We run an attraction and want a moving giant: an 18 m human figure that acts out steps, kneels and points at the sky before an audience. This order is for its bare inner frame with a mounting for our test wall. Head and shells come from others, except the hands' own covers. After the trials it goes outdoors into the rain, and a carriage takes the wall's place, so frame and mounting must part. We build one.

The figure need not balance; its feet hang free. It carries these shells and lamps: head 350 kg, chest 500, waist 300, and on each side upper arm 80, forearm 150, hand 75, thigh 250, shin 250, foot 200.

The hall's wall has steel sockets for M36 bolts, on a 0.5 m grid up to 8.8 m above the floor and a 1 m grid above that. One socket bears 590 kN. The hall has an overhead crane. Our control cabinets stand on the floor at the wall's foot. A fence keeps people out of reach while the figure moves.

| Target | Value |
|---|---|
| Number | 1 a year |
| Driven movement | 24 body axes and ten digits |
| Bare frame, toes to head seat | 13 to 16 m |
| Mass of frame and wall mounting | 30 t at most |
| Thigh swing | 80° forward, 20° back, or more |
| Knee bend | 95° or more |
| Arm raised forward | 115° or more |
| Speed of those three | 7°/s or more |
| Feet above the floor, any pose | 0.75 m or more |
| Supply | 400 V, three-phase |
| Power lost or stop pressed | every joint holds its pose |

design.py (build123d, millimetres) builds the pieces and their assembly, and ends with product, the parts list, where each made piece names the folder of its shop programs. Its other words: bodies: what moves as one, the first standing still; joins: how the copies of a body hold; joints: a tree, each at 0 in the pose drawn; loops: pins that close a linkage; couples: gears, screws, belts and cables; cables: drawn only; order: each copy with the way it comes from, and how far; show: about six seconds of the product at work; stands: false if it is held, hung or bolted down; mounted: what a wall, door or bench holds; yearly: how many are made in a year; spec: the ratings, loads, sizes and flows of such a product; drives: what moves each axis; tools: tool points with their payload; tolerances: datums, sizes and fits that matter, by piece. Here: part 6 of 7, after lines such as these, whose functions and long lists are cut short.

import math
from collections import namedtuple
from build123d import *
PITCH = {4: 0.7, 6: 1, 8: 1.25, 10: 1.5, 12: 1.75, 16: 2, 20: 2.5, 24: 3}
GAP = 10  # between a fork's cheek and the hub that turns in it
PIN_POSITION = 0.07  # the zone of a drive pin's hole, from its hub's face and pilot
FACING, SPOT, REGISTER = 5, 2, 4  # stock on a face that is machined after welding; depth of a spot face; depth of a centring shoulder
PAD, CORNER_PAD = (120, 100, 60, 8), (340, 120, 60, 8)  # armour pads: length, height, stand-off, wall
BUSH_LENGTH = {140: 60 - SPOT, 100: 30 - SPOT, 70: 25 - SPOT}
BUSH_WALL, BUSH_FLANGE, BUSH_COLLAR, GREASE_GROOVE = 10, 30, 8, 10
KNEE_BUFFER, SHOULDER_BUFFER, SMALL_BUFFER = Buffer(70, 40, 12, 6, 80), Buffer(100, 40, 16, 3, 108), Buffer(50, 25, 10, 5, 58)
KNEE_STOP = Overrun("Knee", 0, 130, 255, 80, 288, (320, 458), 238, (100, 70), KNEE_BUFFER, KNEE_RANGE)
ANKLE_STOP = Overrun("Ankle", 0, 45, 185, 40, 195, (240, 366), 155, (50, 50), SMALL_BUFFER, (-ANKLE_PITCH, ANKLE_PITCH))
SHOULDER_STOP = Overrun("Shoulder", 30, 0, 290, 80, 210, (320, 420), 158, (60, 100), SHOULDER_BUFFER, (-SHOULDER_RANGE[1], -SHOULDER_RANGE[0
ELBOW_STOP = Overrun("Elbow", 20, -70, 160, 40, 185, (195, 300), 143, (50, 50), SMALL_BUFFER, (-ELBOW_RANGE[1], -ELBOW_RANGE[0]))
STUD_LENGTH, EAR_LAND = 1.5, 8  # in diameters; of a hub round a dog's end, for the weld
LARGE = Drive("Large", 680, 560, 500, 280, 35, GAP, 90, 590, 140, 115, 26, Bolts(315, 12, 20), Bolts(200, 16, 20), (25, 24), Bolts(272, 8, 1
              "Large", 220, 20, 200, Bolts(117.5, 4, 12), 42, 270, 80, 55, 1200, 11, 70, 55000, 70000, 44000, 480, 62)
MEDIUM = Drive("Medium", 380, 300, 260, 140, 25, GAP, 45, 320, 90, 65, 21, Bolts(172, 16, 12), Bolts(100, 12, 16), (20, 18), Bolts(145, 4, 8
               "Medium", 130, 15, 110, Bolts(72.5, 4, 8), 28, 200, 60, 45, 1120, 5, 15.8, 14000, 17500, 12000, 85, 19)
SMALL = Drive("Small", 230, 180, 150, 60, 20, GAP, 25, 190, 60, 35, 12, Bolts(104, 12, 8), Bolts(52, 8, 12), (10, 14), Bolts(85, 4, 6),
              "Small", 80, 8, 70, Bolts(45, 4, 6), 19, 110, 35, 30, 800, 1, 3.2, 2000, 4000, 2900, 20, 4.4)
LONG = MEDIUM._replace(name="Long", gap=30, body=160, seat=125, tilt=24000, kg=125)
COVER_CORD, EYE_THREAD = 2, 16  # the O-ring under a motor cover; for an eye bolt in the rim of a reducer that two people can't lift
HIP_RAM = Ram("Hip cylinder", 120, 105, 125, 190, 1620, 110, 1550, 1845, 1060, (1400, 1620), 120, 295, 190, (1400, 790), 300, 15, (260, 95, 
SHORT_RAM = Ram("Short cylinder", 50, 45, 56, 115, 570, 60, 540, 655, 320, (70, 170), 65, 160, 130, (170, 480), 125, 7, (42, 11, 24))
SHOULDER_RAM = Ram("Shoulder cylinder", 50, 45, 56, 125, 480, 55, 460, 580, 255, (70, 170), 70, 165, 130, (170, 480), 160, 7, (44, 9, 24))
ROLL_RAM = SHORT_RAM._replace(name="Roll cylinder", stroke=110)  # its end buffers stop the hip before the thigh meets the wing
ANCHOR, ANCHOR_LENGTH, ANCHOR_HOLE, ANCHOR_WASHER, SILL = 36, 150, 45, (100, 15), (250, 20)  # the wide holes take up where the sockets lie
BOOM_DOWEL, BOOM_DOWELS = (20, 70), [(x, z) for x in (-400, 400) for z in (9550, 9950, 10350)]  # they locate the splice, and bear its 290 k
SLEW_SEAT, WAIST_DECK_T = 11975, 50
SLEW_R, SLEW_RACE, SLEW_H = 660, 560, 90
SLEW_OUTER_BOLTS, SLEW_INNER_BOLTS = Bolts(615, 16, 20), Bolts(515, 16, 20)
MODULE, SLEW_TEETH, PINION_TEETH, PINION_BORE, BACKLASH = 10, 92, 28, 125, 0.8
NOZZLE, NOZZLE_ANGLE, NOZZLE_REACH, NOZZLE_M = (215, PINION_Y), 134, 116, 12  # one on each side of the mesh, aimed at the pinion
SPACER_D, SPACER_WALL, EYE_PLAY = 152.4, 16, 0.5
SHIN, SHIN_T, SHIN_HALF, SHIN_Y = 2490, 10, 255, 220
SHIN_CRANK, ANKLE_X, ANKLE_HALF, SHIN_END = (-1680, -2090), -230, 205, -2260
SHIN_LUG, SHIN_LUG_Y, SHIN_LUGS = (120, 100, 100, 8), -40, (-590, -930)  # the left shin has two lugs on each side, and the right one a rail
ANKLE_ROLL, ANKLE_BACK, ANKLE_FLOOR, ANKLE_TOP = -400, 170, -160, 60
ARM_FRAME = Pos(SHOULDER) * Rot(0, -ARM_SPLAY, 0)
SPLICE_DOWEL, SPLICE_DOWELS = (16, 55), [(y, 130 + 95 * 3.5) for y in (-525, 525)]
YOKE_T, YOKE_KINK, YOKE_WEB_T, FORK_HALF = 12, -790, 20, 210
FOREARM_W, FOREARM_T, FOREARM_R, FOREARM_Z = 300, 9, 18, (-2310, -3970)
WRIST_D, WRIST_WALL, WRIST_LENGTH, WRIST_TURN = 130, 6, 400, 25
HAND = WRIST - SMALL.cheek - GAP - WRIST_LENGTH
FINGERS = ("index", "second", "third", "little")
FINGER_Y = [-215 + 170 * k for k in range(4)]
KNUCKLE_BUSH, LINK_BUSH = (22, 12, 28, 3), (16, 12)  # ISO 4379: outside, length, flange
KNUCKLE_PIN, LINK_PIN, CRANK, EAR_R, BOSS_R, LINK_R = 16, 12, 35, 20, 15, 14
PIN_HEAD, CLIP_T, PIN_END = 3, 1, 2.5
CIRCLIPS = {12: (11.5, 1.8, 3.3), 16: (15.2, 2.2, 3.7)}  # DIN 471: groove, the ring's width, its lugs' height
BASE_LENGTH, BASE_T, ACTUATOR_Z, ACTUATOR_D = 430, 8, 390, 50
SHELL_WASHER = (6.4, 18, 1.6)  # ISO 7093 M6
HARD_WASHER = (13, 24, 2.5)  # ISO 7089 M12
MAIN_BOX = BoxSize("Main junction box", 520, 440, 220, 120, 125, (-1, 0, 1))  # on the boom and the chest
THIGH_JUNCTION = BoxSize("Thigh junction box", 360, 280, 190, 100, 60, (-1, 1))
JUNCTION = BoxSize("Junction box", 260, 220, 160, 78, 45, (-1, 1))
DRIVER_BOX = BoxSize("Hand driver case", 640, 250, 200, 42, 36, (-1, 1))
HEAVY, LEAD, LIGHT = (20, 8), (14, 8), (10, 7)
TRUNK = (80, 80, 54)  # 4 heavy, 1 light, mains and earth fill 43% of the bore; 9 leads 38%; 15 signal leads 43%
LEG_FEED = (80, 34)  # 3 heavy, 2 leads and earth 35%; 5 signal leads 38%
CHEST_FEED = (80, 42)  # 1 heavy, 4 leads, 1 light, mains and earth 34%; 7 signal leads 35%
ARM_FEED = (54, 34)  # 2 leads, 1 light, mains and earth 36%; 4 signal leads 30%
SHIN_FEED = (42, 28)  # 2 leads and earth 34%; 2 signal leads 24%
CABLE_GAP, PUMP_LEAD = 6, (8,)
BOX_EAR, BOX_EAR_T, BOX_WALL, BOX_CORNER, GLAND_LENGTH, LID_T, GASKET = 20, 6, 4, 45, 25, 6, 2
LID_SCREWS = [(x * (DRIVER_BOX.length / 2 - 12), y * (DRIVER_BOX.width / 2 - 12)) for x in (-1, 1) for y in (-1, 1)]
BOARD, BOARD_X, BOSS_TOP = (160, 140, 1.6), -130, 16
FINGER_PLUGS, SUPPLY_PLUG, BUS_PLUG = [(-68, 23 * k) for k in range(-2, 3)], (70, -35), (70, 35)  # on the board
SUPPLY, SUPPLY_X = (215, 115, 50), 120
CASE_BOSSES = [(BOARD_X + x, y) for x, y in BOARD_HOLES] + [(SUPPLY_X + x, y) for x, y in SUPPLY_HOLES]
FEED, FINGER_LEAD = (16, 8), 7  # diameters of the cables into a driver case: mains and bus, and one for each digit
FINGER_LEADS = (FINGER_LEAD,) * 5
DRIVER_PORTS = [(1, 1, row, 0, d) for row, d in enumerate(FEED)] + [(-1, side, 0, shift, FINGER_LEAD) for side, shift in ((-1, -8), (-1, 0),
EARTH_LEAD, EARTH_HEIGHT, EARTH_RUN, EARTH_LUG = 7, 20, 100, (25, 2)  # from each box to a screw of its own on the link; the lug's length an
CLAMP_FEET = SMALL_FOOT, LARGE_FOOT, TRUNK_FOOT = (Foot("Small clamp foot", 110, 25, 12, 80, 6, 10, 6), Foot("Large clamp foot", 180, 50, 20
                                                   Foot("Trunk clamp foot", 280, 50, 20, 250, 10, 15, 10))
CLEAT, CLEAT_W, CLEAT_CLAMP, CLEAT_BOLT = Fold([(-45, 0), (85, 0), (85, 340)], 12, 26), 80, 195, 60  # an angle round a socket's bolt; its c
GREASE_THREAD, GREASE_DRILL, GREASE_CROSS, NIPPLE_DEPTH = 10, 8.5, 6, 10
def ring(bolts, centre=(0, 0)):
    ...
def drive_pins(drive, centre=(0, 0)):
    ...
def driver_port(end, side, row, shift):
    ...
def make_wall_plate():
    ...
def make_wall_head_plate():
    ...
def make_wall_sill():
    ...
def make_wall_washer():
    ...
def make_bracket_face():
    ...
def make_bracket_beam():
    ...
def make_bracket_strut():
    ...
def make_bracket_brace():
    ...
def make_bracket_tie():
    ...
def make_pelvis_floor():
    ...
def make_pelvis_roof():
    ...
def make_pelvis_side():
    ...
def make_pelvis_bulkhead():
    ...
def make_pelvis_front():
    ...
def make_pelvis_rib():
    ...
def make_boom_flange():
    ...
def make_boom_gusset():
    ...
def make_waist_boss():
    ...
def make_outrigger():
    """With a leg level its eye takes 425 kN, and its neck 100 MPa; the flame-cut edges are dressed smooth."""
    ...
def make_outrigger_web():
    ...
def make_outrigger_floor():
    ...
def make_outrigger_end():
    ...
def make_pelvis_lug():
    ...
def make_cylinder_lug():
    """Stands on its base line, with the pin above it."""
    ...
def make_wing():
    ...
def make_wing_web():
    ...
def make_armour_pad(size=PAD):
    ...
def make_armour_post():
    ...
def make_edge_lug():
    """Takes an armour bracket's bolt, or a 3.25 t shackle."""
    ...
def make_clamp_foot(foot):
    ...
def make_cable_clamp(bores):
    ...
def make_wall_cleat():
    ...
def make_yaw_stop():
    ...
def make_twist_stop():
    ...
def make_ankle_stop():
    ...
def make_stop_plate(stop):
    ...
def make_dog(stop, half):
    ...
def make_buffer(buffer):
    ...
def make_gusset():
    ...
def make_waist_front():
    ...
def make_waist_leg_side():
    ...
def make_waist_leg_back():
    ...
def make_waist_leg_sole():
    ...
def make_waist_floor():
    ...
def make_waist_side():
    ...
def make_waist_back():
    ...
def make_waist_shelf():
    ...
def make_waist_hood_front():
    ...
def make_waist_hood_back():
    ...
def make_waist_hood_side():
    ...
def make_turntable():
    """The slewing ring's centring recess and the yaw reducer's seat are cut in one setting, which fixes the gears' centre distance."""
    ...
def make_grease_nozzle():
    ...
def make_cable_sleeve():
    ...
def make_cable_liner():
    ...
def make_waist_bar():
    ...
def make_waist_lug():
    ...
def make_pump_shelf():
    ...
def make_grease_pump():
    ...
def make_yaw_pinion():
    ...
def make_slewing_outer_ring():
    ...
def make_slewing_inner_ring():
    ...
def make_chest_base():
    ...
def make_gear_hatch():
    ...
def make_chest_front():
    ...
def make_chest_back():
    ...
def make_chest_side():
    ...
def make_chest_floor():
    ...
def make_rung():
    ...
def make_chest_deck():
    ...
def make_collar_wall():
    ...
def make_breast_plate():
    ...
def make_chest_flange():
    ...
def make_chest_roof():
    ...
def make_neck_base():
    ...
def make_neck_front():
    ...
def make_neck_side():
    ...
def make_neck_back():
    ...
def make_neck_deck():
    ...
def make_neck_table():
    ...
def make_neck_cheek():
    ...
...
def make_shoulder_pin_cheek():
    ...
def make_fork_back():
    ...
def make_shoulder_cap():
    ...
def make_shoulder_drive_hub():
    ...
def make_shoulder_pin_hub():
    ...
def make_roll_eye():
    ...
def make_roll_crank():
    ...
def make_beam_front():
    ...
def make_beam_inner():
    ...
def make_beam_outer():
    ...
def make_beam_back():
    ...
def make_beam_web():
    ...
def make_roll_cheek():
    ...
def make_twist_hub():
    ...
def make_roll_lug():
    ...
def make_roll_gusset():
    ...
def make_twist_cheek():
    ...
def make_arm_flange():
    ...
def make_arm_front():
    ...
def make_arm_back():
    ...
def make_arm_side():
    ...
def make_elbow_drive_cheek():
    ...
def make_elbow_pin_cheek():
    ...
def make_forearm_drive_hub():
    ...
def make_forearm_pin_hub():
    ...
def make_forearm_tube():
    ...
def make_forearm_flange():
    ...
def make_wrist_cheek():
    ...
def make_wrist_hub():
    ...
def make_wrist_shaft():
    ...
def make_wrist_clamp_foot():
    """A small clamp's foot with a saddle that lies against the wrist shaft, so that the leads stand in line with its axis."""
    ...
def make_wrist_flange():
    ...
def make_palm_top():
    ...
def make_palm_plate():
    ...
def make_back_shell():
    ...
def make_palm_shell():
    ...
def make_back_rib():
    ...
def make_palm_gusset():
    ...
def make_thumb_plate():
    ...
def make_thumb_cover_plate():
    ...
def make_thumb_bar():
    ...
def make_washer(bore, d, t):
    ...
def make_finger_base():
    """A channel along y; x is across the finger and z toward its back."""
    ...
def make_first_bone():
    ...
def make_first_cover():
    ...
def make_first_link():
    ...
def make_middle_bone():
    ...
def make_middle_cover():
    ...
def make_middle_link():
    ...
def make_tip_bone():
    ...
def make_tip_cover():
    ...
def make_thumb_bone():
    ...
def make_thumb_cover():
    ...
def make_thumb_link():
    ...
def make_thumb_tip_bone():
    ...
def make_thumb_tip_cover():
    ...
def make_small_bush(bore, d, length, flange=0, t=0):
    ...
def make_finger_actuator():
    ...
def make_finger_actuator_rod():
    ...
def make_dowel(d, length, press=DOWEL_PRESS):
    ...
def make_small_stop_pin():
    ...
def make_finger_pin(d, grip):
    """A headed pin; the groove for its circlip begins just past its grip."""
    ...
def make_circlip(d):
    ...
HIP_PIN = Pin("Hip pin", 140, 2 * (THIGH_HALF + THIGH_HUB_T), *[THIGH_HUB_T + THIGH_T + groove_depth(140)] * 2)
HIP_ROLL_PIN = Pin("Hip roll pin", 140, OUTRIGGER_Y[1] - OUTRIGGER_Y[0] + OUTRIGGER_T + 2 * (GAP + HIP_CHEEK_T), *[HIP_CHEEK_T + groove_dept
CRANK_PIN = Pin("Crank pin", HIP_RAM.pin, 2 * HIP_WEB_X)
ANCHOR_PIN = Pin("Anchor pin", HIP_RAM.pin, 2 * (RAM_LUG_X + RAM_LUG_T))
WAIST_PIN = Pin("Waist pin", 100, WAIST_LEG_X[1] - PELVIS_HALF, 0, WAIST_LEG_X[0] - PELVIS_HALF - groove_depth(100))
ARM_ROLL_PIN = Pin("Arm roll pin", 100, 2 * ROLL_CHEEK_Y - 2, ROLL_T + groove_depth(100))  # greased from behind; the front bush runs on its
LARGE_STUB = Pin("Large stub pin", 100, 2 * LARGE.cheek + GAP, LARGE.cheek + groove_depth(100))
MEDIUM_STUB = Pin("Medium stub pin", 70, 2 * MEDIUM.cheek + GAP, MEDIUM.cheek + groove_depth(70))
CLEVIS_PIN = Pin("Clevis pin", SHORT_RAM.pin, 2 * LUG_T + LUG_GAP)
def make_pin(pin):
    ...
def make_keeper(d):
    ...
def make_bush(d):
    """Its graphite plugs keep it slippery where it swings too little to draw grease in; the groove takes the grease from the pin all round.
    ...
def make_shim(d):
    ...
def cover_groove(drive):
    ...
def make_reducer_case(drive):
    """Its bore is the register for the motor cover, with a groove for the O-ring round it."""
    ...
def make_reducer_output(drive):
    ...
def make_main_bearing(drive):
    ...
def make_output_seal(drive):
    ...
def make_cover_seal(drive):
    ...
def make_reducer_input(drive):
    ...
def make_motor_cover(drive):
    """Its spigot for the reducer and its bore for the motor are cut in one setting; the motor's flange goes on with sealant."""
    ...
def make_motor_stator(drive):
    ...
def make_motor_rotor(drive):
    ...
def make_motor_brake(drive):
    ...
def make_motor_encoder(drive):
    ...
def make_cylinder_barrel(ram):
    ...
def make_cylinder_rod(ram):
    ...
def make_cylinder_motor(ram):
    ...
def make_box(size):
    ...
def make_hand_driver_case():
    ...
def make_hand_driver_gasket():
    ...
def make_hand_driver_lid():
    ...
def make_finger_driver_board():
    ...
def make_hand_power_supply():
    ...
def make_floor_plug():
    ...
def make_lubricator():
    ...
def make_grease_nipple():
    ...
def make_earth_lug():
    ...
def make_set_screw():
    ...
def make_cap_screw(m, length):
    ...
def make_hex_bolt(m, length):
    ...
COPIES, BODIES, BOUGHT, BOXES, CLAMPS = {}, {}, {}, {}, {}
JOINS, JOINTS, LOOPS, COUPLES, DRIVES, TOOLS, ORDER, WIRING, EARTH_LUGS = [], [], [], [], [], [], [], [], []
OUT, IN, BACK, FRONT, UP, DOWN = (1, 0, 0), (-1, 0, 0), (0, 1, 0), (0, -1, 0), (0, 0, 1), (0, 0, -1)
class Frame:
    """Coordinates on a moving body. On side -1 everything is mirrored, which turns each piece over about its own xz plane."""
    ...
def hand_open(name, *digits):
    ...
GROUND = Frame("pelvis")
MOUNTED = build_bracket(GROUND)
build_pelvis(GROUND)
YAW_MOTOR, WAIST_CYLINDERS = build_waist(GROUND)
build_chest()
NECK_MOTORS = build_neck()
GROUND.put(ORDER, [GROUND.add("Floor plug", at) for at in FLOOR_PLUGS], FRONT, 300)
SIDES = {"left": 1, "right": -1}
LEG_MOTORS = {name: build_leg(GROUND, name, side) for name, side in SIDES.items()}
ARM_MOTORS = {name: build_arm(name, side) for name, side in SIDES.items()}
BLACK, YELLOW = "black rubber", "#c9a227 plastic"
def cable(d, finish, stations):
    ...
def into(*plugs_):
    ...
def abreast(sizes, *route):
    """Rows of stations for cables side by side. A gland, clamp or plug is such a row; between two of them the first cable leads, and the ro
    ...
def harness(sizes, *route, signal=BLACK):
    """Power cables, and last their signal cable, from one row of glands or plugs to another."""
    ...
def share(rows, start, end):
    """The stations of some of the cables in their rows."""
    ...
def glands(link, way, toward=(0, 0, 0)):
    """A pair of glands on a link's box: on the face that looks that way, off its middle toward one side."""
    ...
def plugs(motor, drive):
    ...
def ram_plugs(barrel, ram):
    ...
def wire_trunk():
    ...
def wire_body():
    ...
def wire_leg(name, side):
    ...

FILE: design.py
def wire_arm(name, side):
    motors, yoke, chest = ARM_MOTORS[name], Frame("chest", ARM_FRAME, side), Frame("chest")
    block, link, upper, fore, hand = (yoke.on(f"{name} {part}") for part in ("shoulder", "roll link", "upper arm", "forearm", "hand"))
    back, way = Frame("chest", side=side).via, OUT if side > 0 else IN
    on_chest, *on_yoke = CLAMPS["shoulder lead", side]
    harness(HEAVY, glands(chest, way, UP), back(415, 605, 13760), on_chest, back(500, 610, 14380), back(745, 555, 14650), *on_yoke, yoke.via(300, 270, 625), yoke.via(550, 125, 500),
            plugs(motors["shoulder pitch"], LARGE))
    on_chest, *on_yoke, on_beam = CLAMPS["arm feed", side]
    rows = abreast(ARM_FEED + LEAD, on_chest, back(720, 195, 14035), *on_yoke, yoke.via(-805, 0, 280), yoke.via(-565, 90, 220), block.via(-395, 105, 35), link.via(-340, -80, -380), on_beam)
    harness(ARM_FEED, glands(chest, way, DOWN), back(535, 615, 13350), back(660, 500, 13390), back(675, 320, 13540), *share(rows, 0, 2),  # then a loop for the twist
            link.via(-315, -220, -875), upper.via(-375, -135, -1075), *CLAMPS["upper arm", side], upper.via(-370, 115, -1570), upper.via(-335, 175, -1680), upper.via(-250, 235, -1750), glands(upper, IN, UP), signal=YELLOW)
    harness(LEAD, glands(chest, way), back(505, 620, 13475), back(630, 450, 13545), *share(rows, 2, 4),
            link.via(-305, 90, -650, beside=UP), link.via(-215, 380, -690, beside=UP), link.via(-60, 690, -740, beside=UP), ram_plugs(motors["shoulder roll"][0], SHOULDER_RAM))
    (power, sense), (stator, encoder) = glands(upper, UP, OUT), plugs(motors["twist"], LONG)
    cable(LEAD[0], BLACK, [power, upper.via(35, 220, -1590), *into(stator)])
    cable(LEAD[1], BLACK, [sense, upper.via(65, 260, -1570), upper.via(60, 175, -1590), upper.via(30, 140, -1660), *into(encoder)])
    harness(LEAD, glands(upper, OUT, DOWN), upper.via(290, 220, -1850), upper.via(460, 70, -1880), plugs(motors["elbow"], MEDIUM))
    above, below = CLAMPS["elbow", side]
    rows = abreast(FEED + LIGHT, above, upper.via(-350, 5, -2065), fore.via(-350, -65, -2200), below)
    on_back, on_side = CLAMPS["wrist lead", side]
    harness(LIGHT, glands(upper, DOWN, IN), upper.via(-145, 315, -2070), upper.via(-290, 275, -2000), *share(rows, 2, 4), fore.via(-250, 105, -2600), fore.via(-135, 170, -2770), on_back,
            fore.via(-160, 150, -3275), on_side, fore.via(-190, 30, -3760), plugs(motors["wrist"], SMALL))
    case = fore.within(BOXES[fore.body, side][1])
    board = lambda x, y: case.via(BOARD_X + x, y, BOSS_TOP + BOARD[2] + 5, IN)
    ports = [case.via(*driver_port(*port) - Vector(port[0] * GLAND_LENGTH / 2, 0, 0), IN)._replace(grip=GLAND_LENGTH + 4 * BOX_WALL) for *port, _ in DRIVER_PORTS]
    mains, bus = zip(*abreast(FEED, glands(upper, IN, DOWN), upper.via(-290, 225, -1900), *share(rows, 0, 2), case.via(DRIVER_BOX.length / 2 + 160, 20, 105), case.via(DRIVER_BOX.length / 2 + 92, 32, 47, beside=(-1, 0, 3)), ports[:2]))
    cable(FEED[0], YELLOW, [*mains, case.via(SUPPLY_X + SUPPLY[0] / 2, *tuple(driver_port(*DRIVER_PORTS[0][:4]))[1:], IN)])
    cable(FEED[1], BLACK, [*bus, case.via(SUPPLY_X + 70, 35, 95), case.via(SUPPLY_X - 90, 35, 95), board(*BUS_PLUG)])
    cable(8, "red plastic", [case.via(SUPPLY_X - SUPPLY[0] / 2, SUPPLY_PLUG[1], BOSS_TOP + 10, IN), board(*SUPPLY_PLUG)])
    palm = Frame(f"{name} hand", ARM_FRAME * Pos(0, 0, HAND) * Rot(0, 0, WRIST_TURN), side)
    above, below = CLAMPS["wrist", side]
    leads = zip(*abreast(FINGER_LEADS, ports[2:][::side], fore.via(-200, -70, -3600), above, fore.via(-225, 35, -4105), hand.via(-145, 85, -4140), hand.via(-70, -25, -4205), below))
    for k, (plug, lead, actuator) in enumerate(zip(FINGER_PLUGS[::side], leads, motors["fingers"])):
        down = [palm.via(-120, -35, 40), palm.via(-240, -150, -50)]
        if k:
            y = FINGER_Y[k - 1]
            down = [palm.via(-110 - 13 * k, y / 4, -5), palm.via(-100 - 13 * k, y, -110), palm.via(-70, y, -330)]
        cable(FINGER_LEAD, BLACK, [board(*plug), *lead, *down, actuator.via(-ACTUATOR_D / 2, 0, -30, OUT)])


for earth in EARTH_LUGS:
    cable(EARTH_LEAD, "#6f9a2a plastic", [earth.via(EARTH_LUG[0], 0, EARTH_LEAD / 2 + 1, OUT), earth.via(EARTH_RUN - BOX_EAR, 0, EARTH_HEIGHT, OUT)])
wire_trunk()
wire_body()
for limb_name, limb_side in SIDES.items():
    wire_leg(limb_name, limb_side)
    wire_arm(limb_name, limb_side)

# ================================================================ what is bought, and what the rest is made of
STEEL, SILVER, MID, GREY, DARK = "structural steel S355", "#c4c8ce paint", "#8f939b paint", "#7d7f7c paint", "#3b3e44 paint"
ALUMINIUM, SOOT = "aluminium 5052-H32", "#232428 paint"


def threads(m, spots, z, depth):
    return [{"male": False, "d": m, "pitch": PITCH[m], "from": [x, y, z], "to": [x, y, z - depth]} for x, y in spots]


def unit(name, kg, *parts):
    """The parts of one bought unit: piece, share of the mass, finish."""
    for piece, share, finish in parts:
        BOUGHT[piece] = {"bought": name, "grams": round(1000 * kg * share), "material": "steel", "finish": finish}


for size in (LARGE, MEDIUM, LONG, SMALL):
    unit(f"cycloidal reducer {size.d} with planetary first stage and four drive pins, {size.ratio} to 1, {size.rated} N m at joint speed, tilting moment {size.tilt} N m, sealed", size.kg,
         (f"{size.name} reducer case", 0.46, "#4a4d55 paint"), (f"{size.name} reducer output", 0.51, "steel"), (f"{size.name} reducer input", 0.007, "steel"),
         (f"{size.name} main bearing", 0.013, "steel"), (f"{size.name} output seal", 0.0002, "black rubber"))
    BOUGHT[f"{size.name} output seal"]["material"] = "rubber NBR"
    eye_thread = {"male": False, "d": EYE_THREAD, "pitch": PITCH[EYE_THREAD], "from": [size.d / 2, 0, size.flange / 2], "to": [size.d / 2 - 2 * EYE_THREAD, 0, size.flange / 2]}
    BOUGHT[f"{size.name} reducer case"]["threads"] = threads(size.cover_bolts.m, ring(size.cover_bolts), size.body, 2.5 * size.cover_bolts.m) + [eye_thread] * (size != SMALL)
for size in (LARGE, MEDIUM, SMALL):
    unit(f"AC servomotor {size.frame} frame 400 V {size.kw} kW {size.motor_nm} N m, IP65, 24 V holding brake, absolute encoder", size.motor_kg,
         (f"{size.name} motor stator", 0.58, "#26282c paint"), (f"{size.name} motor rotor", 0.24, "steel"), (f"{size.name} motor brake", 0.15, "#26282c paint"),
         (f"{size.name} motor encoder", 0.03, "#17181a plastic"))
    bore = sum(cover_groove(size)[:2]) - COVER_CORD
    BOUGHT[f"{size.name} cover seal"] = {"bought": f"O-ring {bore:.0f} x {COVER_CORD}, NBR 70", "grams": round(0.012 * bore), "material": "rubber NBR", "finish": "black rubber"}

for size in (HIP_RAM, SHORT_RAM, SHOULDER_RAM, ROLL_RAM):
    unit(f"electric ball screw cylinder {size.kn} kN, stroke {size.stroke}, end buffers, maintenance-free spherical eyes, servomotor 400 V {size.kw} kW with brake and absolute encoder, IP65", 1,
         *zip((f"{size.name} {part}" for part in ("barrel", "rod", "motor")), size.kg, ("#8e9cab paint", "chrome", "#2c3644 paint")))
unit("electric linear actuator 24 V 60 W, 3000 N, stroke 80, self-locking, with potentiometer", 1.9, ("Finger actuator", 0.8, "black paint"), ("Finger actuator rod", 0.2, "chrome"))
unit(f"slewing ring bearing {2 * SLEW_R}, four-point, inner gear module {MODULE}, {SLEW_TEETH} teeth", 380,
     ("Slewing outer ring", 0.52, "blackened steel"), ("Slewing inner ring", 0.48, "blackened steel"))
BOUGHT["Slewing inner ring"]["threads"] = threads(SLEW_INNER_BOLTS.m, ring(SLEW_INNER_BOLTS), SLEW_H, 50)
for size, kg in ((MAIN_BOX, 25), (THIGH_JUNCTION, 11), (JUNCTION, 6)):
    BOUGHT[size.name] = {"bought": f"terminal enclosure {size.length} x {size.width} x {size.height}, IP66, with keyed sockets", "grams": 1000 * kg, "material": "aluminium", "finish": "#55585e paint"}
for piece, grams in (("Hand driver case", 7500), ("Hand driver lid", 2600)):
    BOUGHT[piece] = {"bought": f"die-cast enclosure {piece.split()[-1]} {DRIVER_BOX.length} x {DRIVER_BOX.width}, IP66", "grams": grams, "material": "aluminium", "finish": "white paint"}
BOUGHT["Hand driver case"]["threads"] = threads(4, CASE_BOSSES, BOSS_TOP, 11) + threads(6, LID_SCREWS, DRIVER_BOX.height, 20)
BOUGHT["Hand driver gasket"] = {"bought": f"lid gasket of the enclosure, {GASKET} wide", "grams": 10, "material": "rubber NBR", "finish": "black rubber"}
for size in (KNEE_BUFFER, SHOULDER_BUFFER, SMALL_BUFFER):
    BOUGHT[f"Buffer {size.d}"] = {"bought": f"polyurethane stop buffer {size.d} x {size.height}, 95 Shore A, bonded to a steel disc with stud M{size.stud}",
                                  "grams": round(0.0015 * size.d ** 2 * size.height), "material": "TPU", "finish": "black rubber",
                                  "threads": [{"male": True, "d": size.stud, "pitch": PITCH[size.stud], "from": [0, 0, 0], "to": [0, 0, -STUD_LENGTH * size.stud]}]}
BOUGHT["Washer M12"] = {"bought": "ISO7089 M12", "finish": "blackened steel"}
for length in (ANCHOR_LENGTH, CLEAT_BOLT):
    BOUGHT[f"Anchor bolt M{ANCHOR}x{length}"] = {"bought": f"hexagon bolt ISO 4017 M{ANCHOR} x {length}, class 10.9", "grams": 450 + 7 * length, "material": "steel", "finish": "zinc steel",
                                                "threads": [{"male": True, "d": ANCHOR, "pitch": 4, "from": [0, 0, 0], "to": [0, 0, -length]}]}
BOUGHT["Grease nozzle"] = {"bought": f"grease nozzle for open gears, bulkhead fitting M{NOZZLE_M}", "grams": 150, "material": "steel", "finish": "zinc steel",
                           "threads": [{"male": True, "d": NOZZLE_M, "pitch": PITCH[NOZZLE_M], "from": [0, 0, 0], "to": [0, 0, -WAIST_DECK_T - 10]}]}
for d, kg in ((140, 3.7), (100, 1.7), (70, 1.1)):
    BOUGHT[f"Bush {d}"] = {"bought": f"flanged bush {d} x {d + 2 * BUSH_WALL} x {BUSH_LENGTH[d] + BUSH_COLLAR}, high-strength bronze with graphite plugs and grease groove, 100 MPa",
                           "grams": round(1000 * kg), "material": "phosphor bronze", "finish": "bronze"}
for d, grams in ((LINK_PIN, 0.5), (KNUCKLE_PIN, 0.76)):
    BOUGHT[f"Circlip {d}"] = {"bought": f"shaft circlip DIN 471 {d} x {CLIP_T}, groove {CIRCLIPS[d][0]} x 1.1", "grams": grams, "material": "spring steel", "finish": "blackened spring steel", "flexible": True}
BOUGHT["Shell washer"] = {"bought": "large washer ISO 7093 M6", "grams": 3, "material": "steel", "finish": "blackened steel"}
BOUGHT["Hand power supply"] = {"bought": "enclosed power supply 230 V to 24 V 320 W, with fuse", "grams": 1100, "material": "aluminium", "finish": "aluminium"}
BOUGHT["Floor plug"] = {"bought": "heavy-duty modular connector 400 V, with hood and three glands", "grams": 5000, "material": "aluminium", "finish": "#55585e paint"}
BOUGHT["Grease pump"] = {"bought": "electric grease pump 24 V 30 W, 2 litres, three outlets", "grams": 6000, "material": "aluminium", "finish": "#2a2c30 paint"}
BOUGHT["Lubricator"] = {"bought": "single-point lubricator 250 ml, M10", "grams": 450, "material": "PA6", "finish": "#9a9da3 plastic",
                        "threads": [{"male": True, "d": GREASE_THREAD, "pitch": PITCH[GREASE_THREAD], "from": [0, 0, 0], "to": [0, 0, -10]}]}
BOUGHT["Grease nipple"] = {"bought": "grease nipple DIN 71412 A, M10", "grams": 7, "material": "steel", "finish": "zinc steel",
                           "threads": [{"male": True, "d": GREASE_THREAD, "pitch": PITCH[GREASE_THREAD], "from": [0, 0, 0], "to": [0, 0, -7]}]}
BOUGHT["Earth lug"] = {"bought": "tubular cable lug 16 mm2, M8", "grams": 8, "material": "copper", "finish": "zinc steel"}
BOUGHT["Set screw"] = {"bought": f"ISO4026 M12x{SPACER_WALL}"}
for piece, form, bore, (d, length, *_), grams in (("Knuckle bush", "F", KNUCKLE_PIN, KNUCKLE_BUSH, 25), ("Link bush", "C", LINK_PIN, LINK_BUSH, 9)):
    BOUGHT[piece] = {"bought": f"bronze bush ISO 4379 {form} {bore} x {d} x {length}, with graphite plugs", "grams": grams, "material": "phosphor bronze", "finish": "bronze"}
for kind, name in (("Dowel", "hardened dowel pin {} m6 x {}, steel, DIN 6325"), ("Hinge pin", "headed hinge pin {} h9 with circlip groove, grip {}, hardened steel")):
    for piece in (piece for piece in COPIES if piece.startswith(kind)):
        d, length = map(int, piece.split()[-1].split("x"))
        BOUGHT[piece] = {"bought": name.format(d, length), "grams": round(0.0062 * d * d * length), "material": "steel", "finish": "steel" if kind == "Dowel" else "blackened steel"}

MATERIALS = {  # by the end or the start of a piece's name; all else is painted S355
    " pin": ("alloy steel 42CrMo4", "steel"), "Yaw pinion": ("alloy steel 42CrMo4", "steel"), "Shim": ("steel C45", "steel"),
    "Wall": (STEEL, GREY), "Bracket": (STEEL, GREY), "motor cover": (STEEL, "#4a4d55 paint"), "Shin rail": (STEEL, DARK), "Shin lug": (STEEL, DARK), "Roll crank": (STEEL, DARK), "Ankle guard": (STEEL, MID), "Knee drum": (STEEL, MID),
    "board": ("FR4", "green"), "shell": ("ABS", DARK), "Cable liner": ("PA12", "white plastic"), " link": ("aluminium 6061-T6", SOOT),
    **dict.fromkeys(("Thumb cover plate", "Thumb bar"), (ALUMINIUM, "aluminium")), **dict.fromkeys(("Palm", "Back rib", "Thumb plate", "Finger base", " bone"), (ALUMINIUM, SOOT)),
    **dict.fromkeys(("Thumb", "Tip cover"), ("PA12", SILVER)), " cover": ("PA12", DARK)}


def made(piece):
    material, finish = next((v for k, v in MATERIALS.items() if piece.startswith(k) or piece.endswith(k)), (STEEL, SILVER))
    return {"folder": piece.lower().replace(" ", "_"), "material": material, "finish": finish}


def hub_tolerances(drive, z=0, spot=0):
    """Drive-pin holes placed from the seat and the pilot; z is the pilot's place, and spot how deep the seat lies in the plate."""
    pins = [{"at": [pin[0], 0, pin[1]], "size": "H9", "position": PIN_POSITION} for pin in drive_pins(drive, (0, z))]
    return {"datums": [[(drive.pilot / 2 + drive.output_bolts.r) / 2, (spot - drive.cheek) / 2, z], [0, 0, z]], "features": pins}


TOLERANCES = {"Shin drive hub": hub_tolerances(LARGE), "Shoulder drive hub": hub_tolerances(LARGE), "Twist hub": hub_tolerances(LONG, spot=FACING),
              "Ankle drive hub": hub_tolerances(MEDIUM), "Forearm drive hub": hub_tolerances(MEDIUM), "Foot hub": hub_tolerances(MEDIUM, ANKLE_ROLL),
              "Wrist hub": hub_tolerances(SMALL), "Neck table": hub_tolerances(SMALL), "Head hub": hub_tolerances(SMALL)}

FIVE = (*FINGERS, "thumb")
LEFT_STEP = {"left hip pitch": 38, "left knee": 60, "left ankle pitch": -20, "left hip roll": 4, "left ankle roll": -6, "right hip pitch": -8, "right knee": 12, "waist yaw": 12,
             "right shoulder pitch": 35, "right elbow": 45, "left shoulder pitch": -18, "left elbow": 20, "neck yaw": -20, **hand_open("left", "thumb")}
RIGHT_STEP = {"right hip pitch": 58, "right knee": 80, "right ankle pitch": -20, "right hip roll": 5, "right ankle roll": -6, "left hip pitch": -8, "left knee": 18, "left ankle pitch": 15,
              "waist pitch": 10, "waist yaw": -10, "neck pitch": 18, "left shoulder pitch": 30, "left shoulder roll": 15, "left twist": -35, "left elbow": 70, "left wrist": -50,
              **hand_open("left", *FIVE)}
STAND = {"right shoulder pitch": 30, "right shoulder roll": 24, "right elbow": 60, "left shoulder roll": 12, "left elbow": 30, **hand_open("left", "thumb"), **hand_open("right", "index")}
POINT = {**STAND, "right shoulder pitch": 122, "right twist": 20, "right elbow": 46, "right wrist": -48, "neck pitch": -18, "neck yaw": -25, "left thumb knuckle": 0}
REST = dict.fromkeys({**LEFT_STEP, **RIGHT_STEP, **POINT}, 0)
BRACKET_KG = 5000


def copies(piece, shape):
    return [at * shape for at in COPIES[piece]]


if __name__ == "__main__":
    assembly = Compound(children=[
        *copies("Bracket face", make_bracket_face()),  # Bracket face
        *copies("Bracket strut", make_bracket_strut()),  # Bracket strut
        *copies("Bracket brace", make_bracket_brace()),  # Bracket brace
        *copies("Bracket beam", make_bracket_beam()),  # Bracket beam
        *copies("Wall plate", make_wall_plate()),  # Wall plate
        *copies("Wall head plate", make_wall_head_plate()),  # Wall head plate
        *copies("Wall sill", make_wall_sill()),  # Wall sill
        *copies("Bracket tie", make_bracket_tie()),  # Bracket tie
        *copies("Edge lug", make_edge_lug()),  # Edge lug
        *copies("Trunk clamp foot", make_clamp_foot(TRUNK_FOOT)),  # Trunk clamp foot
        *copies("Clamp 80+80+54", make_cable_clamp(TRUNK)),  # Clamp 80+80+54
        *copies("Screw M10x120", make_cap_screw(10, 120)),  # Screw M10x120
        *copies("Dowel 20x70", make_dowel(*BOOM_DOWEL)),  # Dowel 20x70
        *copies("Wall washer", make_wall_washer()),  # Wall washer
        *copies("Anchor bolt M36x150", make_hex_bolt(36, 150)),  # Anchor bolt M36x150
        *copies("Wall cleat", make_wall_cleat()),  # Wall cleat
        *copies("Anchor bolt M36x60", make_hex_bolt(ANCHOR, CLEAT_BOLT)),  # Anchor bolt M36x60
        *copies("Bolt M20x55", make_hex_bolt(20, 55)),  # Bolt M20x55
        *copies("Pelvis floor", make_pelvis_floor()),  # Pelvis floor
        *copies("Pelvis bulkhead", make_pelvis_bulkhead()),  # Pelvis bulkhead
        *copies("Pelvis side", make_pelvis_side()),  # Pelvis side
        *copies("Pelvis roof", make_pelvis_roof()),  # Pelvis roof
        *copies("Pelvis front", make_pelvis_front()),  # Pelvis front
        *copies("Boom flange", make_boom_flange()),  # Boom flange
        *copies("Boom gusset", make_boom_gusset()),  # Boom gusset
        *copies("Pelvis rib", make_pelvis_rib()),  # Pelvis rib
        *copies("Waist boss", make_waist_boss()),  # Waist boss
        *copies("Outrigger", make_outrigger()),  # Outrigger
        *copies("Outrigger floor", make_outrigger_floor()),  # Outrigger floor
        *copies("Outrigger end", make_outrigger_end()),  # Outrigger end
        *copies("Outrigger web", make_outrigger_web()),  # Outrigger web
        *copies("Pelvis lug", make_pelvis_lug()),  # Pelvis lug
        *copies("Cylinder lug", make_cylinder_lug()),  # Cylinder lug
        *copies("Wing web", make_wing_web()),  # Wing web
        *copies("Wing", make_wing()),  # Wing
        *copies("Large clamp foot", make_clamp_foot(LARGE_FOOT)),  # Large clamp foot
        *copies("Small clamp foot", make_clamp_foot(SMALL_FOOT)),  # Small clamp foot
        *copies("Clamp 80+34", make_cable_clamp(LEG_FEED)),  # Clamp 80+34
        *copies("Clamp 80+42", make_cable_clamp(CHEST_FEED)),  # Clamp 80+42
        *copies("Clamp 54+34", make_cable_clamp(ARM_FEED)),  # Clamp 54+34
        *copies("Clamp 54+34+14+8", make_cable_clamp(ARM_FEED + LEAD)),  # Clamp 54+34+14+8
        *copies("Clamp 42+28", make_cable_clamp(SHIN_FEED)),  # Clamp 42+28
        *copies("Clamp 20+8", make_cable_clamp(HEAVY)),  # Clamp 20+8
        *copies("Clamp 14+8", make_cable_clamp(LEAD)),  # Clamp 14+8
        *copies("Clamp 14+8+8", make_cable_clamp(LEAD + PUMP_LEAD)),  # Clamp 14+8+8
        *copies("Clamp 14+8+14+8", make_cable_clamp(LEAD + LEAD)),  # Clamp 14+8+14+8
        *copies("Clamp 16+8+10+7", make_cable_clamp(FEED + LIGHT)),  # Clamp 16+8+10+7
        *copies("Clamp 10+7", make_cable_clamp(LIGHT)),  # Clamp 10+7
        *copies("Clamp 8", make_cable_clamp(PUMP_LEAD)),  # Clamp 8
        *copies("Clamp 7+7+7+7+7", make_cable_clamp(FINGER_LEADS)),  # Clamp 7+7+7+7+7
        *copies("Screw M10x90", make_cap_screw(10, 90)),  # Screw M10x90
        *copies("Screw M10x80", make_cap_screw(10, 80)),  # Screw M10x80
        *copies("Screw M6x50", make_cap_screw(6, 50)),  # Screw M6x50
        *copies("Screw M6x40", make_cap_screw(6, 40)),  # Screw M6x40
        *copies("Screw M6x30", make_cap_screw(6, 30)),  # Screw M6x30
        *copies("Armour pad", make_armour_pad()),  # Armour pad
        *copies("Corner pad", make_armour_pad(CORNER_PAD)),  # Corner pad
        *copies("Bush 100", make_bush(100)),  # Bush 100
        *copies("Bush 140", make_bush(140)),  # Bush 140
        *copies("Main junction box", make_box(MAIN_BOX)),  # Main junction box
        *copies("Screw M8x16", make_cap_screw(8, 16)),  # Screw M8x16
        *copies("Earth lug", make_earth_lug()),  # Earth lug
        *copies("Screw M8x12", make_cap_screw(8, 12)),  # Screw M8x12
        *copies("Bolt M24x75", make_hex_bolt(24, 75)),  # Bolt M24x75
        *copies("Waist front", make_waist_front()),  # Waist front
        *copies("Waist floor", make_waist_floor()),  # Waist floor
        *copies("Waist leg side", make_waist_leg_side()),  # Waist leg side
        *copies("Waist leg back", make_waist_leg_back()),  # Waist leg back
        *copies("Waist leg sole", make_waist_leg_sole()),  # Waist leg sole
        *copies("Waist side", make_waist_side()),  # Waist side
        *copies("Waist back", make_waist_back()),  # Waist back
        *copies("Waist shelf", make_waist_shelf()),  # Waist shelf
        *copies("Waist hood side", make_waist_hood_side()),  # Waist hood side
        *copies("Waist hood front", make_waist_hood_front()),  # Waist hood front
        *copies("Waist hood back", make_waist_hood_back()),  # Waist hood back
        *copies("Turntable", make_turntable()),  # Turntable
        *copies("Cable sleeve", make_cable_sleeve()),  # Cable sleeve
        *copies("Cable liner", make_cable_liner()),  # Cable liner
        *copies("Yaw stop", make_yaw_stop()),  # Yaw stop
        *copies("Waist bar", make_waist_bar()),  # Waist bar
        *copies("Gusset", make_gusset()),  # Gusset
        *copies("Waist lug", make_waist_lug()),  # Waist lug
        *copies("Pump shelf", make_pump_shelf()),  # Pump shelf
        *copies("Grease pump", make_grease_pump()),  # Grease pump
        *copies("Grease nozzle", make_grease_nozzle()),  # Grease nozzle
        *copies("Yaw pinion", make_yaw_pinion()),  # Yaw pinion
        *copies("Medium reducer case", make_reducer_case(MEDIUM)),  # Medium reducer case
        *copies("Medium reducer output", make_reducer_output(MEDIUM)),  # Medium reducer output
        *copies("Medium reducer input", make_reducer_input(MEDIUM)),  # Medium reducer input
        *copies("Medium main bearing", make_main_bearing(MEDIUM)),  # Medium main bearing
        *copies("Medium output seal", make_output_seal(MEDIUM)),  # Medium output seal
        *copies("Screw M12x65", make_cap_screw(12, 65)),  # Screw M12x65
        *copies("Screw M16x120", make_cap_screw(16, 120)),  # Screw M16x120
        *copies("Medium cover seal", make_cover_seal(MEDIUM)),  # Medium cover seal
        *copies("Medium motor cover", make_motor_cover(MEDIUM)),  # Medium motor cover
        *copies("Screw M8x30", make_cap_screw(8, 30)),  # Screw M8x30
        *copies("Medium motor stator", make_motor_stator(MEDIUM)),  # Medium motor stator
        *copies("Medium motor rotor", make_motor_rotor(MEDIUM)),  # Medium motor rotor
        *copies("Medium motor brake", make_motor_brake(MEDIUM)),  # Medium motor brake
        *copies("Medium motor encoder", make_motor_encoder(MEDIUM)),  # Medium motor encoder
        *copies("Slewing outer ring", make_slewing_outer_ring()),  # Slewing outer ring
        *copies("Slewing inner ring", make_slewing_inner_ring()),  # Slewing inner ring
        *copies("Screw M20x90", make_cap_screw(20, 90)),  # Screw M20x90
        *copies("Shim 100", make_shim(100)),  # Shim 100
        *copies("Waist pin", make_pin(WAIST_PIN)),  # Waist pin
        *copies("Grease nipple", make_grease_nipple()),  # Grease nipple
        *copies("Keeper 100", make_keeper(100)),  # Keeper 100
        *copies("Screw M12x40", make_cap_screw(12, 40)),  # Screw M12x40
        *copies("Short cylinder barrel", make_cylinder_barrel(SHORT_RAM)),  # Short cylinder barrel
        *copies("Short cylinder rod", make_cylinder_rod(SHORT_RAM)),  # Short cylinder rod
        *copies("Short cylinder motor", make_cylinder_motor(SHORT_RAM)),  # Short cylinder motor
        *copies("Clevis pin", make_pin(CLEVIS_PIN)),  # Clevis pin
        *copies("Keeper 50", make_keeper(50)),  # Keeper 50
        *copies("Chest base", make_chest_base()),  # Chest base
        *copies("Chest back", make_chest_back()),  # Chest back
        *copies("Chest side", make_chest_side()),  # Chest side
        *copies("Chest floor", make_chest_floor()),  # Chest floor
        *copies("Rung", make_rung()),  # Rung
        *copies("Chest front", make_chest_front()),  # Chest front
        *copies("Chest deck", make_chest_deck()),  # Chest deck
        *copies("Collar wall", make_collar_wall()),  # Collar wall
        *copies("Chest roof", make_chest_roof()),  # Chest roof
        *copies("Breast plate", make_breast_plate()),  # Breast plate
        *copies("Chest flange", make_chest_flange()),  # Chest flange
        *copies("Dowel 16x55", make_dowel(*SPLICE_DOWEL)),  # Dowel 16x55
        *copies("Screw M20x70", make_cap_screw(20, 70)),  # Screw M20x70
        *copies("Gear hatch", make_gear_hatch()),  # Gear hatch
        *copies("Neck base", make_neck_base()),  # Neck base
        *copies("Neck side", make_neck_side()),  # Neck side
        *copies("Neck back", make_neck_back()),  # Neck back
        *copies("Neck front", make_neck_front()),  # Neck front
        *copies("Neck deck", make_neck_deck()),  # Neck deck
        *copies("Neck table", make_neck_table()),  # Neck table
        *copies("Neck cheek", make_neck_cheek()),  # Neck cheek
        *copies("Small reducer case", make_reducer_case(SMALL)),  # Small reducer case
        *copies("Small reducer output", make_reducer_output(SMALL)),  # Small reducer output
        *copies("Small reducer input", make_reducer_input(SMALL)),  # Small reducer input
        *copies("Small main bearing", make_main_bearing(SMALL)),  # Small main bearing
        *copies("Small output seal", make_output_seal(SMALL)),  # Small output seal
        *copies("Screw M8x40", make_cap_screw(8, 40)),  # Screw M8x40
        *copies("Screw M12x80", make_cap_screw(12, 80)),  # Screw M12x80
        *copies("Small cover seal", make_cover_seal(SMALL)),  # Small cover seal
        *copies("Small motor cover", make_motor_cover(SMALL)),  # Small motor cover
        *copies("Screw M6x20", make_cap_screw(6, 20)),  # Screw M6x20
        *copies("Small motor stator", make_motor_stator(SMALL)),  # Small motor stator
        *copies("Small motor rotor", make_motor_rotor(SMALL)),  # Small motor rotor
        *copies("Small motor brake", make_motor_brake(SMALL)),  # Small motor brake
        *copies("Small motor encoder", make_motor_encoder(SMALL)),  # Small motor encoder
        *copies("Small stop pin", make_small_stop_pin()),  # Small stop pin
        *copies("Head hub", make_head_hub()),  # Head hub
        *copies("Head seat", make_head_seat()),  # Head seat
        *copies("Screw M16x30", make_cap_screw(16, 30)),  # Screw M16x30
        *copies("Floor plug", make_floor_plug()),  # Floor plug
        *copies("Hip deck", make_hip_deck()),  # Hip deck
        *copies("Hip web", make_hip_web()),  # Hip web
        *copies("Hip tube", make_hip_tube()),  # Hip tube
        *copies("Hip boss", make_hip_boss()),  # Hip boss
        *copies("Hip cheek", make_hip_cheek()),  # Hip cheek
        *copies("Hip rib", make_hip_rib()),  # Hip rib
        *copies("Hip diaphragm", make_hip_diaphragm()),  # Hip diaphragm
        *copies("Hip gable", make_hip_gable()),  # Hip gable
        *copies("Hip roof", make_hip_roof()),  # Hip roof
        *copies("Hip lever", make_hip_lever()),  # Hip lever
        *copies("Thigh front", make_thigh_front()),  # Thigh front
        *copies("Thigh bend web", make_thigh_bend_web()),  # Thigh bend web
        *copies("Thigh top web", make_thigh_top_web()),  # Thigh top web
        *copies("Thigh middle web", make_thigh_middle_web()),  # Thigh middle web
        *copies("Thigh bottom web", make_thigh_bottom_web()),  # Thigh bottom web
        *copies("Thigh side A", make_thigh_side_a()),  # Thigh side A
        *copies("Thigh side B", make_thigh_side_b()),  # Thigh side B
        *copies("Thigh back", make_thigh_back()),  # Thigh back
        *copies("Thigh hub", make_thigh_hub()),  # Thigh hub
        *copies("Thigh lug", make_thigh_lug()),  # Thigh lug
        *copies("Knee drive cheek", make_knee_drive_cheek()),  # Knee drive cheek
        *copies("Knee pin cheek", make_knee_pin_cheek()),  # Knee pin cheek
        *copies("Knee drum", make_knee_drum()),  # Knee drum
        *copies("Thigh rib", make_thigh_rib()),  # Thigh rib
        *copies("Knee rib", make_knee_rib()),  # Knee rib
        *copies("Shim 140", make_shim(140)),  # Shim 140
        *copies("Hip pin", make_pin(HIP_PIN)),  # Hip pin
        *copies("Keeper 140", make_keeper(140)),  # Keeper 140
        *copies("Hip cylinder barrel", make_cylinder_barrel(HIP_RAM)),  # Hip cylinder barrel
        *copies("Hip cylinder rod", make_cylinder_rod(HIP_RAM)),  # Hip cylinder rod
        *copies("Hip cylinder motor", make_cylinder_motor(HIP_RAM)),  # Hip cylinder motor
        *copies("Middle spacer", make_middle_spacer()),  # Middle spacer
        *copies("Crank pin", make_pin(CRANK_PIN)),  # Crank pin
        *copies("Keeper 120", make_keeper(120)),  # Keeper 120
        *copies("Set screw", make_set_screw()),  # Set screw
        *copies("Anchor pin", make_pin(ANCHOR_PIN)),  # Anchor pin
        *copies("Thigh junction box", make_box(THIGH_JUNCTION)),  # Thigh junction box
        *copies("Left shin front", make_left_shin_front()),  # Left shin front
        *copies("Shin web", make_shin_web()),  # Shin web
        *copies("Left shin outer", make_left_shin_outer()),  # Left shin outer
        *copies("Left shin inner", make_left_shin_inner()),  # Left shin inner
        *copies("Shin end web", make_shin_end_web()),  # Shin end web
        *copies("Shin back", make_shin_back()),  # Shin back
        *copies("Shin drive hub", make_shin_drive_hub()),  # Shin drive hub
        *copies("Ankle drive cheek", make_ankle_drive_cheek()),  # Ankle drive cheek
        *copies("Shin rail", make_shin_rail()),  # Shin rail
        *copies("Shin lug", make_armour_pad(SHIN_LUG)),  # Shin lug
        *copies("Shin pin hub", make_shin_pin_hub()),  # Shin pin hub
        *copies("Ankle pin cheek", make_ankle_pin_cheek()),  # Ankle pin cheek
        *copies("Ankle guard", make_ankle_guard()),  # Ankle guard
        *copies("Shin strap", make_shin_strap()),  # Shin strap
        *copies("Large reducer case", make_reducer_case(LARGE)),  # Large reducer case
        *copies("Large reducer output", make_reducer_output(LARGE)),  # Large reducer output
        *copies("Large reducer input", make_reducer_input(LARGE)),  # Large reducer input
        *copies("Large main bearing", make_main_bearing(LARGE)),  # Large main bearing
        *copies("Large output seal", make_output_seal(LARGE)),  # Large output seal
        *copies("Screw M20x120", make_cap_screw(20, 120)),  # Screw M20x120
        *copies("Screw M20x190", make_cap_screw(20, 190)),  # Screw M20x190
        *copies("Large cover seal", make_cover_seal(LARGE)),  # Large cover seal
        *copies("Large motor cover", make_motor_cover(LARGE)),  # Large motor cover
        *copies("Large motor stator", make_motor_stator(LARGE)),  # Large motor stator
        *copies("Large motor rotor", make_motor_rotor(LARGE)),  # Large motor rotor
        *copies("Large motor brake", make_motor_brake(LARGE)),  # Large motor brake
        *copies("Large motor encoder", make_motor_encoder(LARGE)),  # Large motor encoder
        *copies("Large stub pin", make_pin(LARGE_STUB)),  # Large stub pin
        *copies("Lubricator", make_lubricator()),  # Lubricator
        *copies("Knee stop plate", make_stop_plate(KNEE_STOP)),  # Knee stop plate
        *copies("Buffer 70", make_buffer(KNEE_BUFFER)),  # Buffer 70
        *copies("Knee dog", make_dog(KNEE_STOP, SHIN_HALF)),  # Knee dog
        *copies("Shin dog", make_dog(KNEE_STOP, SHIN_HALF - SHIN_T)),  # Shin dog
        *copies("Junction box", make_box(JUNCTION)),  # Junction box
        *copies("Ankle floor", make_ankle_floor()),  # Ankle floor
        *copies("Ankle drive hub", make_ankle_drive_hub()),  # Ankle drive hub
        *copies("Ankle pin hub", make_ankle_pin_hub()),  # Ankle pin hub
        *copies("Ankle roll cheek", make_ankle_roll_cheek()),  # Ankle roll cheek
        *copies("Ankle rib", make_ankle_rib()),  # Ankle rib
        *copies("Ankle stop", make_ankle_stop()),  # Ankle stop
        *copies("Ankle front", make_ankle_front()),  # Ankle front
        *copies("Bush 70", make_bush(70)),  # Bush 70
        *copies("Medium stub pin", make_pin(MEDIUM_STUB)),  # Medium stub pin
        *copies("Keeper 70", make_keeper(70)),  # Keeper 70
        *copies("Ankle stop plate", make_stop_plate(ANKLE_STOP)),  # Ankle stop plate
        *copies("Buffer 50", make_buffer(SMALL_BUFFER)),  # Buffer 50
        *copies("Ankle dog", make_dog(ANKLE_STOP, ANKLE_HALF - GAP - MEDIUM.cheek)),  # Ankle dog
        *copies("Left foot outer", make_left_foot_outer()),  # Left foot outer
        *copies("Foot web", make_foot_web()),  # Foot web
        *copies("Toe drum", make_toe_drum()),  # Toe drum
        *copies("Toe boss", make_toe_boss()),  # Toe boss
        *copies("Left foot inner", make_left_foot_inner()),  # Left foot inner
        *copies("Left foot front", make_left_foot_front()),  # Left foot front
        *copies("Left foot back", make_left_foot_back()),  # Left foot back
        *copies("Foot hub", make_foot_hub()),  # Foot hub
        *copies("Seam strap", make_seam_strap()),  # Seam strap
        *copies("Roll cylinder barrel", make_cylinder_barrel(ROLL_RAM)),  # Roll cylinder barrel
        *copies("Roll cylinder rod", make_cylinder_rod(ROLL_RAM)),  # Roll cylinder rod
        *copies("Roll cylinder motor", make_cylinder_motor(ROLL_RAM)),  # Roll cylinder motor
        *copies("Hip roll pin", make_pin(HIP_ROLL_PIN)),  # Hip roll pin
        *copies("Right shin front", make_right_shin_front()),  # Right shin front
        *copies("Right shin outer", make_right_shin_outer()),  # Right shin outer
        *copies("Right shin inner", make_right_shin_inner()),  # Right shin inner
        *copies("Right foot outer", make_right_foot_outer()),  # Right foot outer
        *copies("Right foot inner", make_right_foot_inner()),  # Right foot inner
        *copies("Right foot front", make_right_foot_front()),  # Right foot front
        *copies("Right foot back", make_right_foot_back()),  # Right foot back
        *copies("Yoke flange", make_yoke_flange()),  # Yoke flange
        *copies("Yoke root top", make_yoke_root_top()),  # Yoke root top
        *copies("Yoke root bottom", make_yoke_root_bottom()),  # Yoke root bottom
        *copies("Yoke root front", make_yoke_root_front()),  # Yoke root front
        *copies("Yoke root back", make_yoke_root_back()),  # Yoke root back
        *copies("Yoke web", make_yoke_web()),  # Yoke web
        *copies("Yoke tip top", make_yoke_tip_top()),  # Yoke tip top
        *copies("Yoke tip bottom", make_yoke_tip_bottom()),  # Yoke tip bottom
        *copies("Yoke tip wall", make_yoke_tip_wall()),  # Yoke tip wall

        *copies("Shoulder drive cheek", make_shoulder_drive_cheek()),  # Shoulder drive cheek
        *copies("Shoulder pin cheek", make_shoulder_pin_cheek()),  # Shoulder pin cheek
        *copies("Fork back", make_fork_back()),  # Fork back
        *copies("Shoulder cap", make_shoulder_cap()),  # Shoulder cap
        *copies("Roll eye", make_roll_eye()),  # Roll eye
        *copies("Shoulder drive hub", make_shoulder_drive_hub()),  # Shoulder drive hub
        *copies("Shoulder pin hub", make_shoulder_pin_hub()),  # Shoulder pin hub
        *copies("Roll crank", make_roll_crank()),  # Roll crank
        *copies("Shoulder stop plate", make_stop_plate(SHOULDER_STOP)),  # Shoulder stop plate
        *copies("Buffer 100", make_buffer(SHOULDER_BUFFER)),  # Buffer 100
        *copies("Shoulder dog", make_dog(SHOULDER_STOP, FORK_HALF - GAP - LARGE.cheek)),  # Shoulder dog
        *copies("Twist hub", make_twist_hub()),  # Twist hub
        *copies("Twist stop", make_twist_stop()),  # Twist stop
        *copies("Beam outer", make_beam_outer()),  # Beam outer
        *copies("Beam inner", make_beam_inner()),  # Beam inner
        *copies("Beam web", make_beam_web()),  # Beam web
        *copies("Roll cheek", make_roll_cheek()),  # Roll cheek
        *copies("Beam front", make_beam_front()),  # Beam front
        *copies("Beam back", make_beam_back()),  # Beam back
        *copies("Roll lug", make_roll_lug()),  # Roll lug
        *copies("Roll gusset", make_roll_gusset()),  # Roll gusset
        *copies("Arm roll pin", make_pin(ARM_ROLL_PIN)),  # Arm roll pin
        *copies("Shoulder cylinder barrel", make_cylinder_barrel(SHOULDER_RAM)),  # Shoulder cylinder barrel
        *copies("Shoulder cylinder rod", make_cylinder_rod(SHOULDER_RAM)),  # Shoulder cylinder rod
        *copies("Shoulder cylinder motor", make_cylinder_motor(SHOULDER_RAM)),  # Shoulder cylinder motor
        *copies("Twist cheek", make_twist_cheek()),  # Twist cheek
        *copies("Long reducer case", make_reducer_case(LONG)),  # Long reducer case
        *copies("Long reducer output", make_reducer_output(LONG)),  # Long reducer output
        *copies("Long reducer input", make_reducer_input(LONG)),  # Long reducer input
        *copies("Long main bearing", make_main_bearing(LONG)),  # Long main bearing
        *copies("Long output seal", make_output_seal(LONG)),  # Long output seal
        *copies("Screw M16x200", make_cap_screw(16, 200)),  # Screw M16x200
        *copies("Arm flange", make_arm_flange()),  # Arm flange
        *copies("Arm side", make_arm_side()),  # Arm side
        *copies("Elbow drive cheek", make_elbow_drive_cheek()),  # Elbow drive cheek
        *copies("Elbow pin cheek", make_elbow_pin_cheek()),  # Elbow pin cheek
        *copies("Arm front", make_arm_front()),  # Arm front
        *copies("Arm back", make_arm_back()),  # Arm back
        *copies("Screw M12x35", make_cap_screw(12, 35)),  # Screw M12x35
        *copies("Forearm tube", make_forearm_tube()),  # Forearm tube
        *copies("Forearm flange", make_forearm_flange()),  # Forearm flange
        *copies("Forearm drive hub", make_forearm_drive_hub()),  # Forearm drive hub
        *copies("Forearm pin hub", make_forearm_pin_hub()),  # Forearm pin hub
        *copies("Armour post", make_armour_post()),  # Armour post
        *copies("Elbow stop plate", make_stop_plate(ELBOW_STOP)),  # Elbow stop plate
        *copies("Elbow dog", make_dog(ELBOW_STOP, FOREARM_W / 2)),  # Elbow dog
        *copies("Hand driver case", make_hand_driver_case()),  # Hand driver case
        *copies("Finger driver board", make_finger_driver_board()),  # Finger driver board
        *copies("Screw M4x10", make_cap_screw(4, 10)),  # Screw M4x10
        *copies("Hand power supply", make_hand_power_supply()),  # Hand power supply
        *copies("Hand driver gasket", make_hand_driver_gasket()),  # Hand driver gasket
        *copies("Hand driver lid", make_hand_driver_lid()),  # Hand driver lid
        *copies("Wrist cheek", make_wrist_cheek()),  # Wrist cheek
        *copies("Wrist shaft", make_wrist_shaft()),  # Wrist shaft
        *copies("Wrist hub", make_wrist_hub()),  # Wrist hub
        *copies("Wrist flange", make_wrist_flange()),  # Wrist flange
        *copies("Wrist clamp foot", make_wrist_clamp_foot()),  # Wrist clamp foot
        *copies("Dowel 16x40", make_dowel(16, 40)),  # Dowel 16x40
        *copies("Screw M10x35", make_cap_screw(10, 35)),  # Screw M10x35
        *copies("Palm top", make_palm_top()),  # Palm top
        *copies("Palm plate", make_palm_plate()),  # Palm plate
        *copies("Palm gusset", make_palm_gusset()),  # Palm gusset
        *copies("Thumb plate", make_thumb_plate()),  # Thumb plate
        *copies("Washer M12", make_washer(*HARD_WASHER)),  # Washer M12
        *copies("Back rib", make_back_rib()),  # Back rib
        *copies("Palm shell", make_palm_shell()),  # Palm shell
        *copies("Shell washer", make_washer(*SHELL_WASHER)),  # Shell washer
        *copies("Finger base", make_finger_base()),  # Finger base
        *copies("First bone", make_first_bone()),  # First bone
        *copies("First cover", make_first_cover()),  # First cover
        *copies("First link", make_first_link()),  # First link
        *copies("Middle bone", make_middle_bone()),  # Middle bone
        *copies("Middle cover", make_middle_cover()),  # Middle cover
        *copies("Middle link", make_middle_link()),  # Middle link
        *copies("Tip bone", make_tip_bone()),  # Tip bone
        *copies("Tip cover", make_tip_cover()),  # Tip cover
        *copies("Thumb bone", make_thumb_bone()),  # Thumb bone
        *copies("Thumb cover", make_thumb_cover()),  # Thumb cover
        *copies("Thumb link", make_thumb_link()),  # Thumb link
        *copies("Thumb tip bone", make_thumb_tip_bone()),  # Thumb tip bone
        *copies("Thumb tip cover", make_thumb_tip_cover()),  # Thumb tip cover
        *copies("Knuckle bush", make_small_bush(KNUCKLE_PIN, *KNUCKLE_BUSH)),  # Knuckle bush
        *copies("Link bush", make_small_bush(LINK_PIN, *LINK_BUSH)),  # Link bush
        *copies("Thumb cover plate", make_thumb_cover_plate()),  # Thumb cover plate
        *copies("Thumb bar", make_thumb_bar()),  # Thumb bar
        *copies("Screw M6x25", make_cap_screw(6, 25)),  # Screw M6x25
        *copies("Finger actuator", make_finger_actuator()),  # Finger actuator
        *copies("Finger actuator rod", make_finger_actuator_rod()),  # Finger actuator rod
        *copies("Hinge pin 12x114", make_finger_pin(12, 114)),  # Hinge pin 12x114
        *copies("Hinge pin 12x133", make_finger_pin(12, 133)),  # Hinge pin 12x133
        *copies("Hinge pin 12x137", make_finger_pin(12, 137)),  # Hinge pin 12x137
        *copies("Hinge pin 16x133", make_finger_pin(16, 133)),  # Hinge pin 16x133
        *copies("Hinge pin 16x137", make_finger_pin(16, 137)),  # Hinge pin 16x137
        *copies("Circlip 12", make_circlip(12)),  # Circlip 12
        *copies("Circlip 16", make_circlip(16)),  # Circlip 16
        *copies("Back shell", make_back_shell()),  # Back shell
    ])
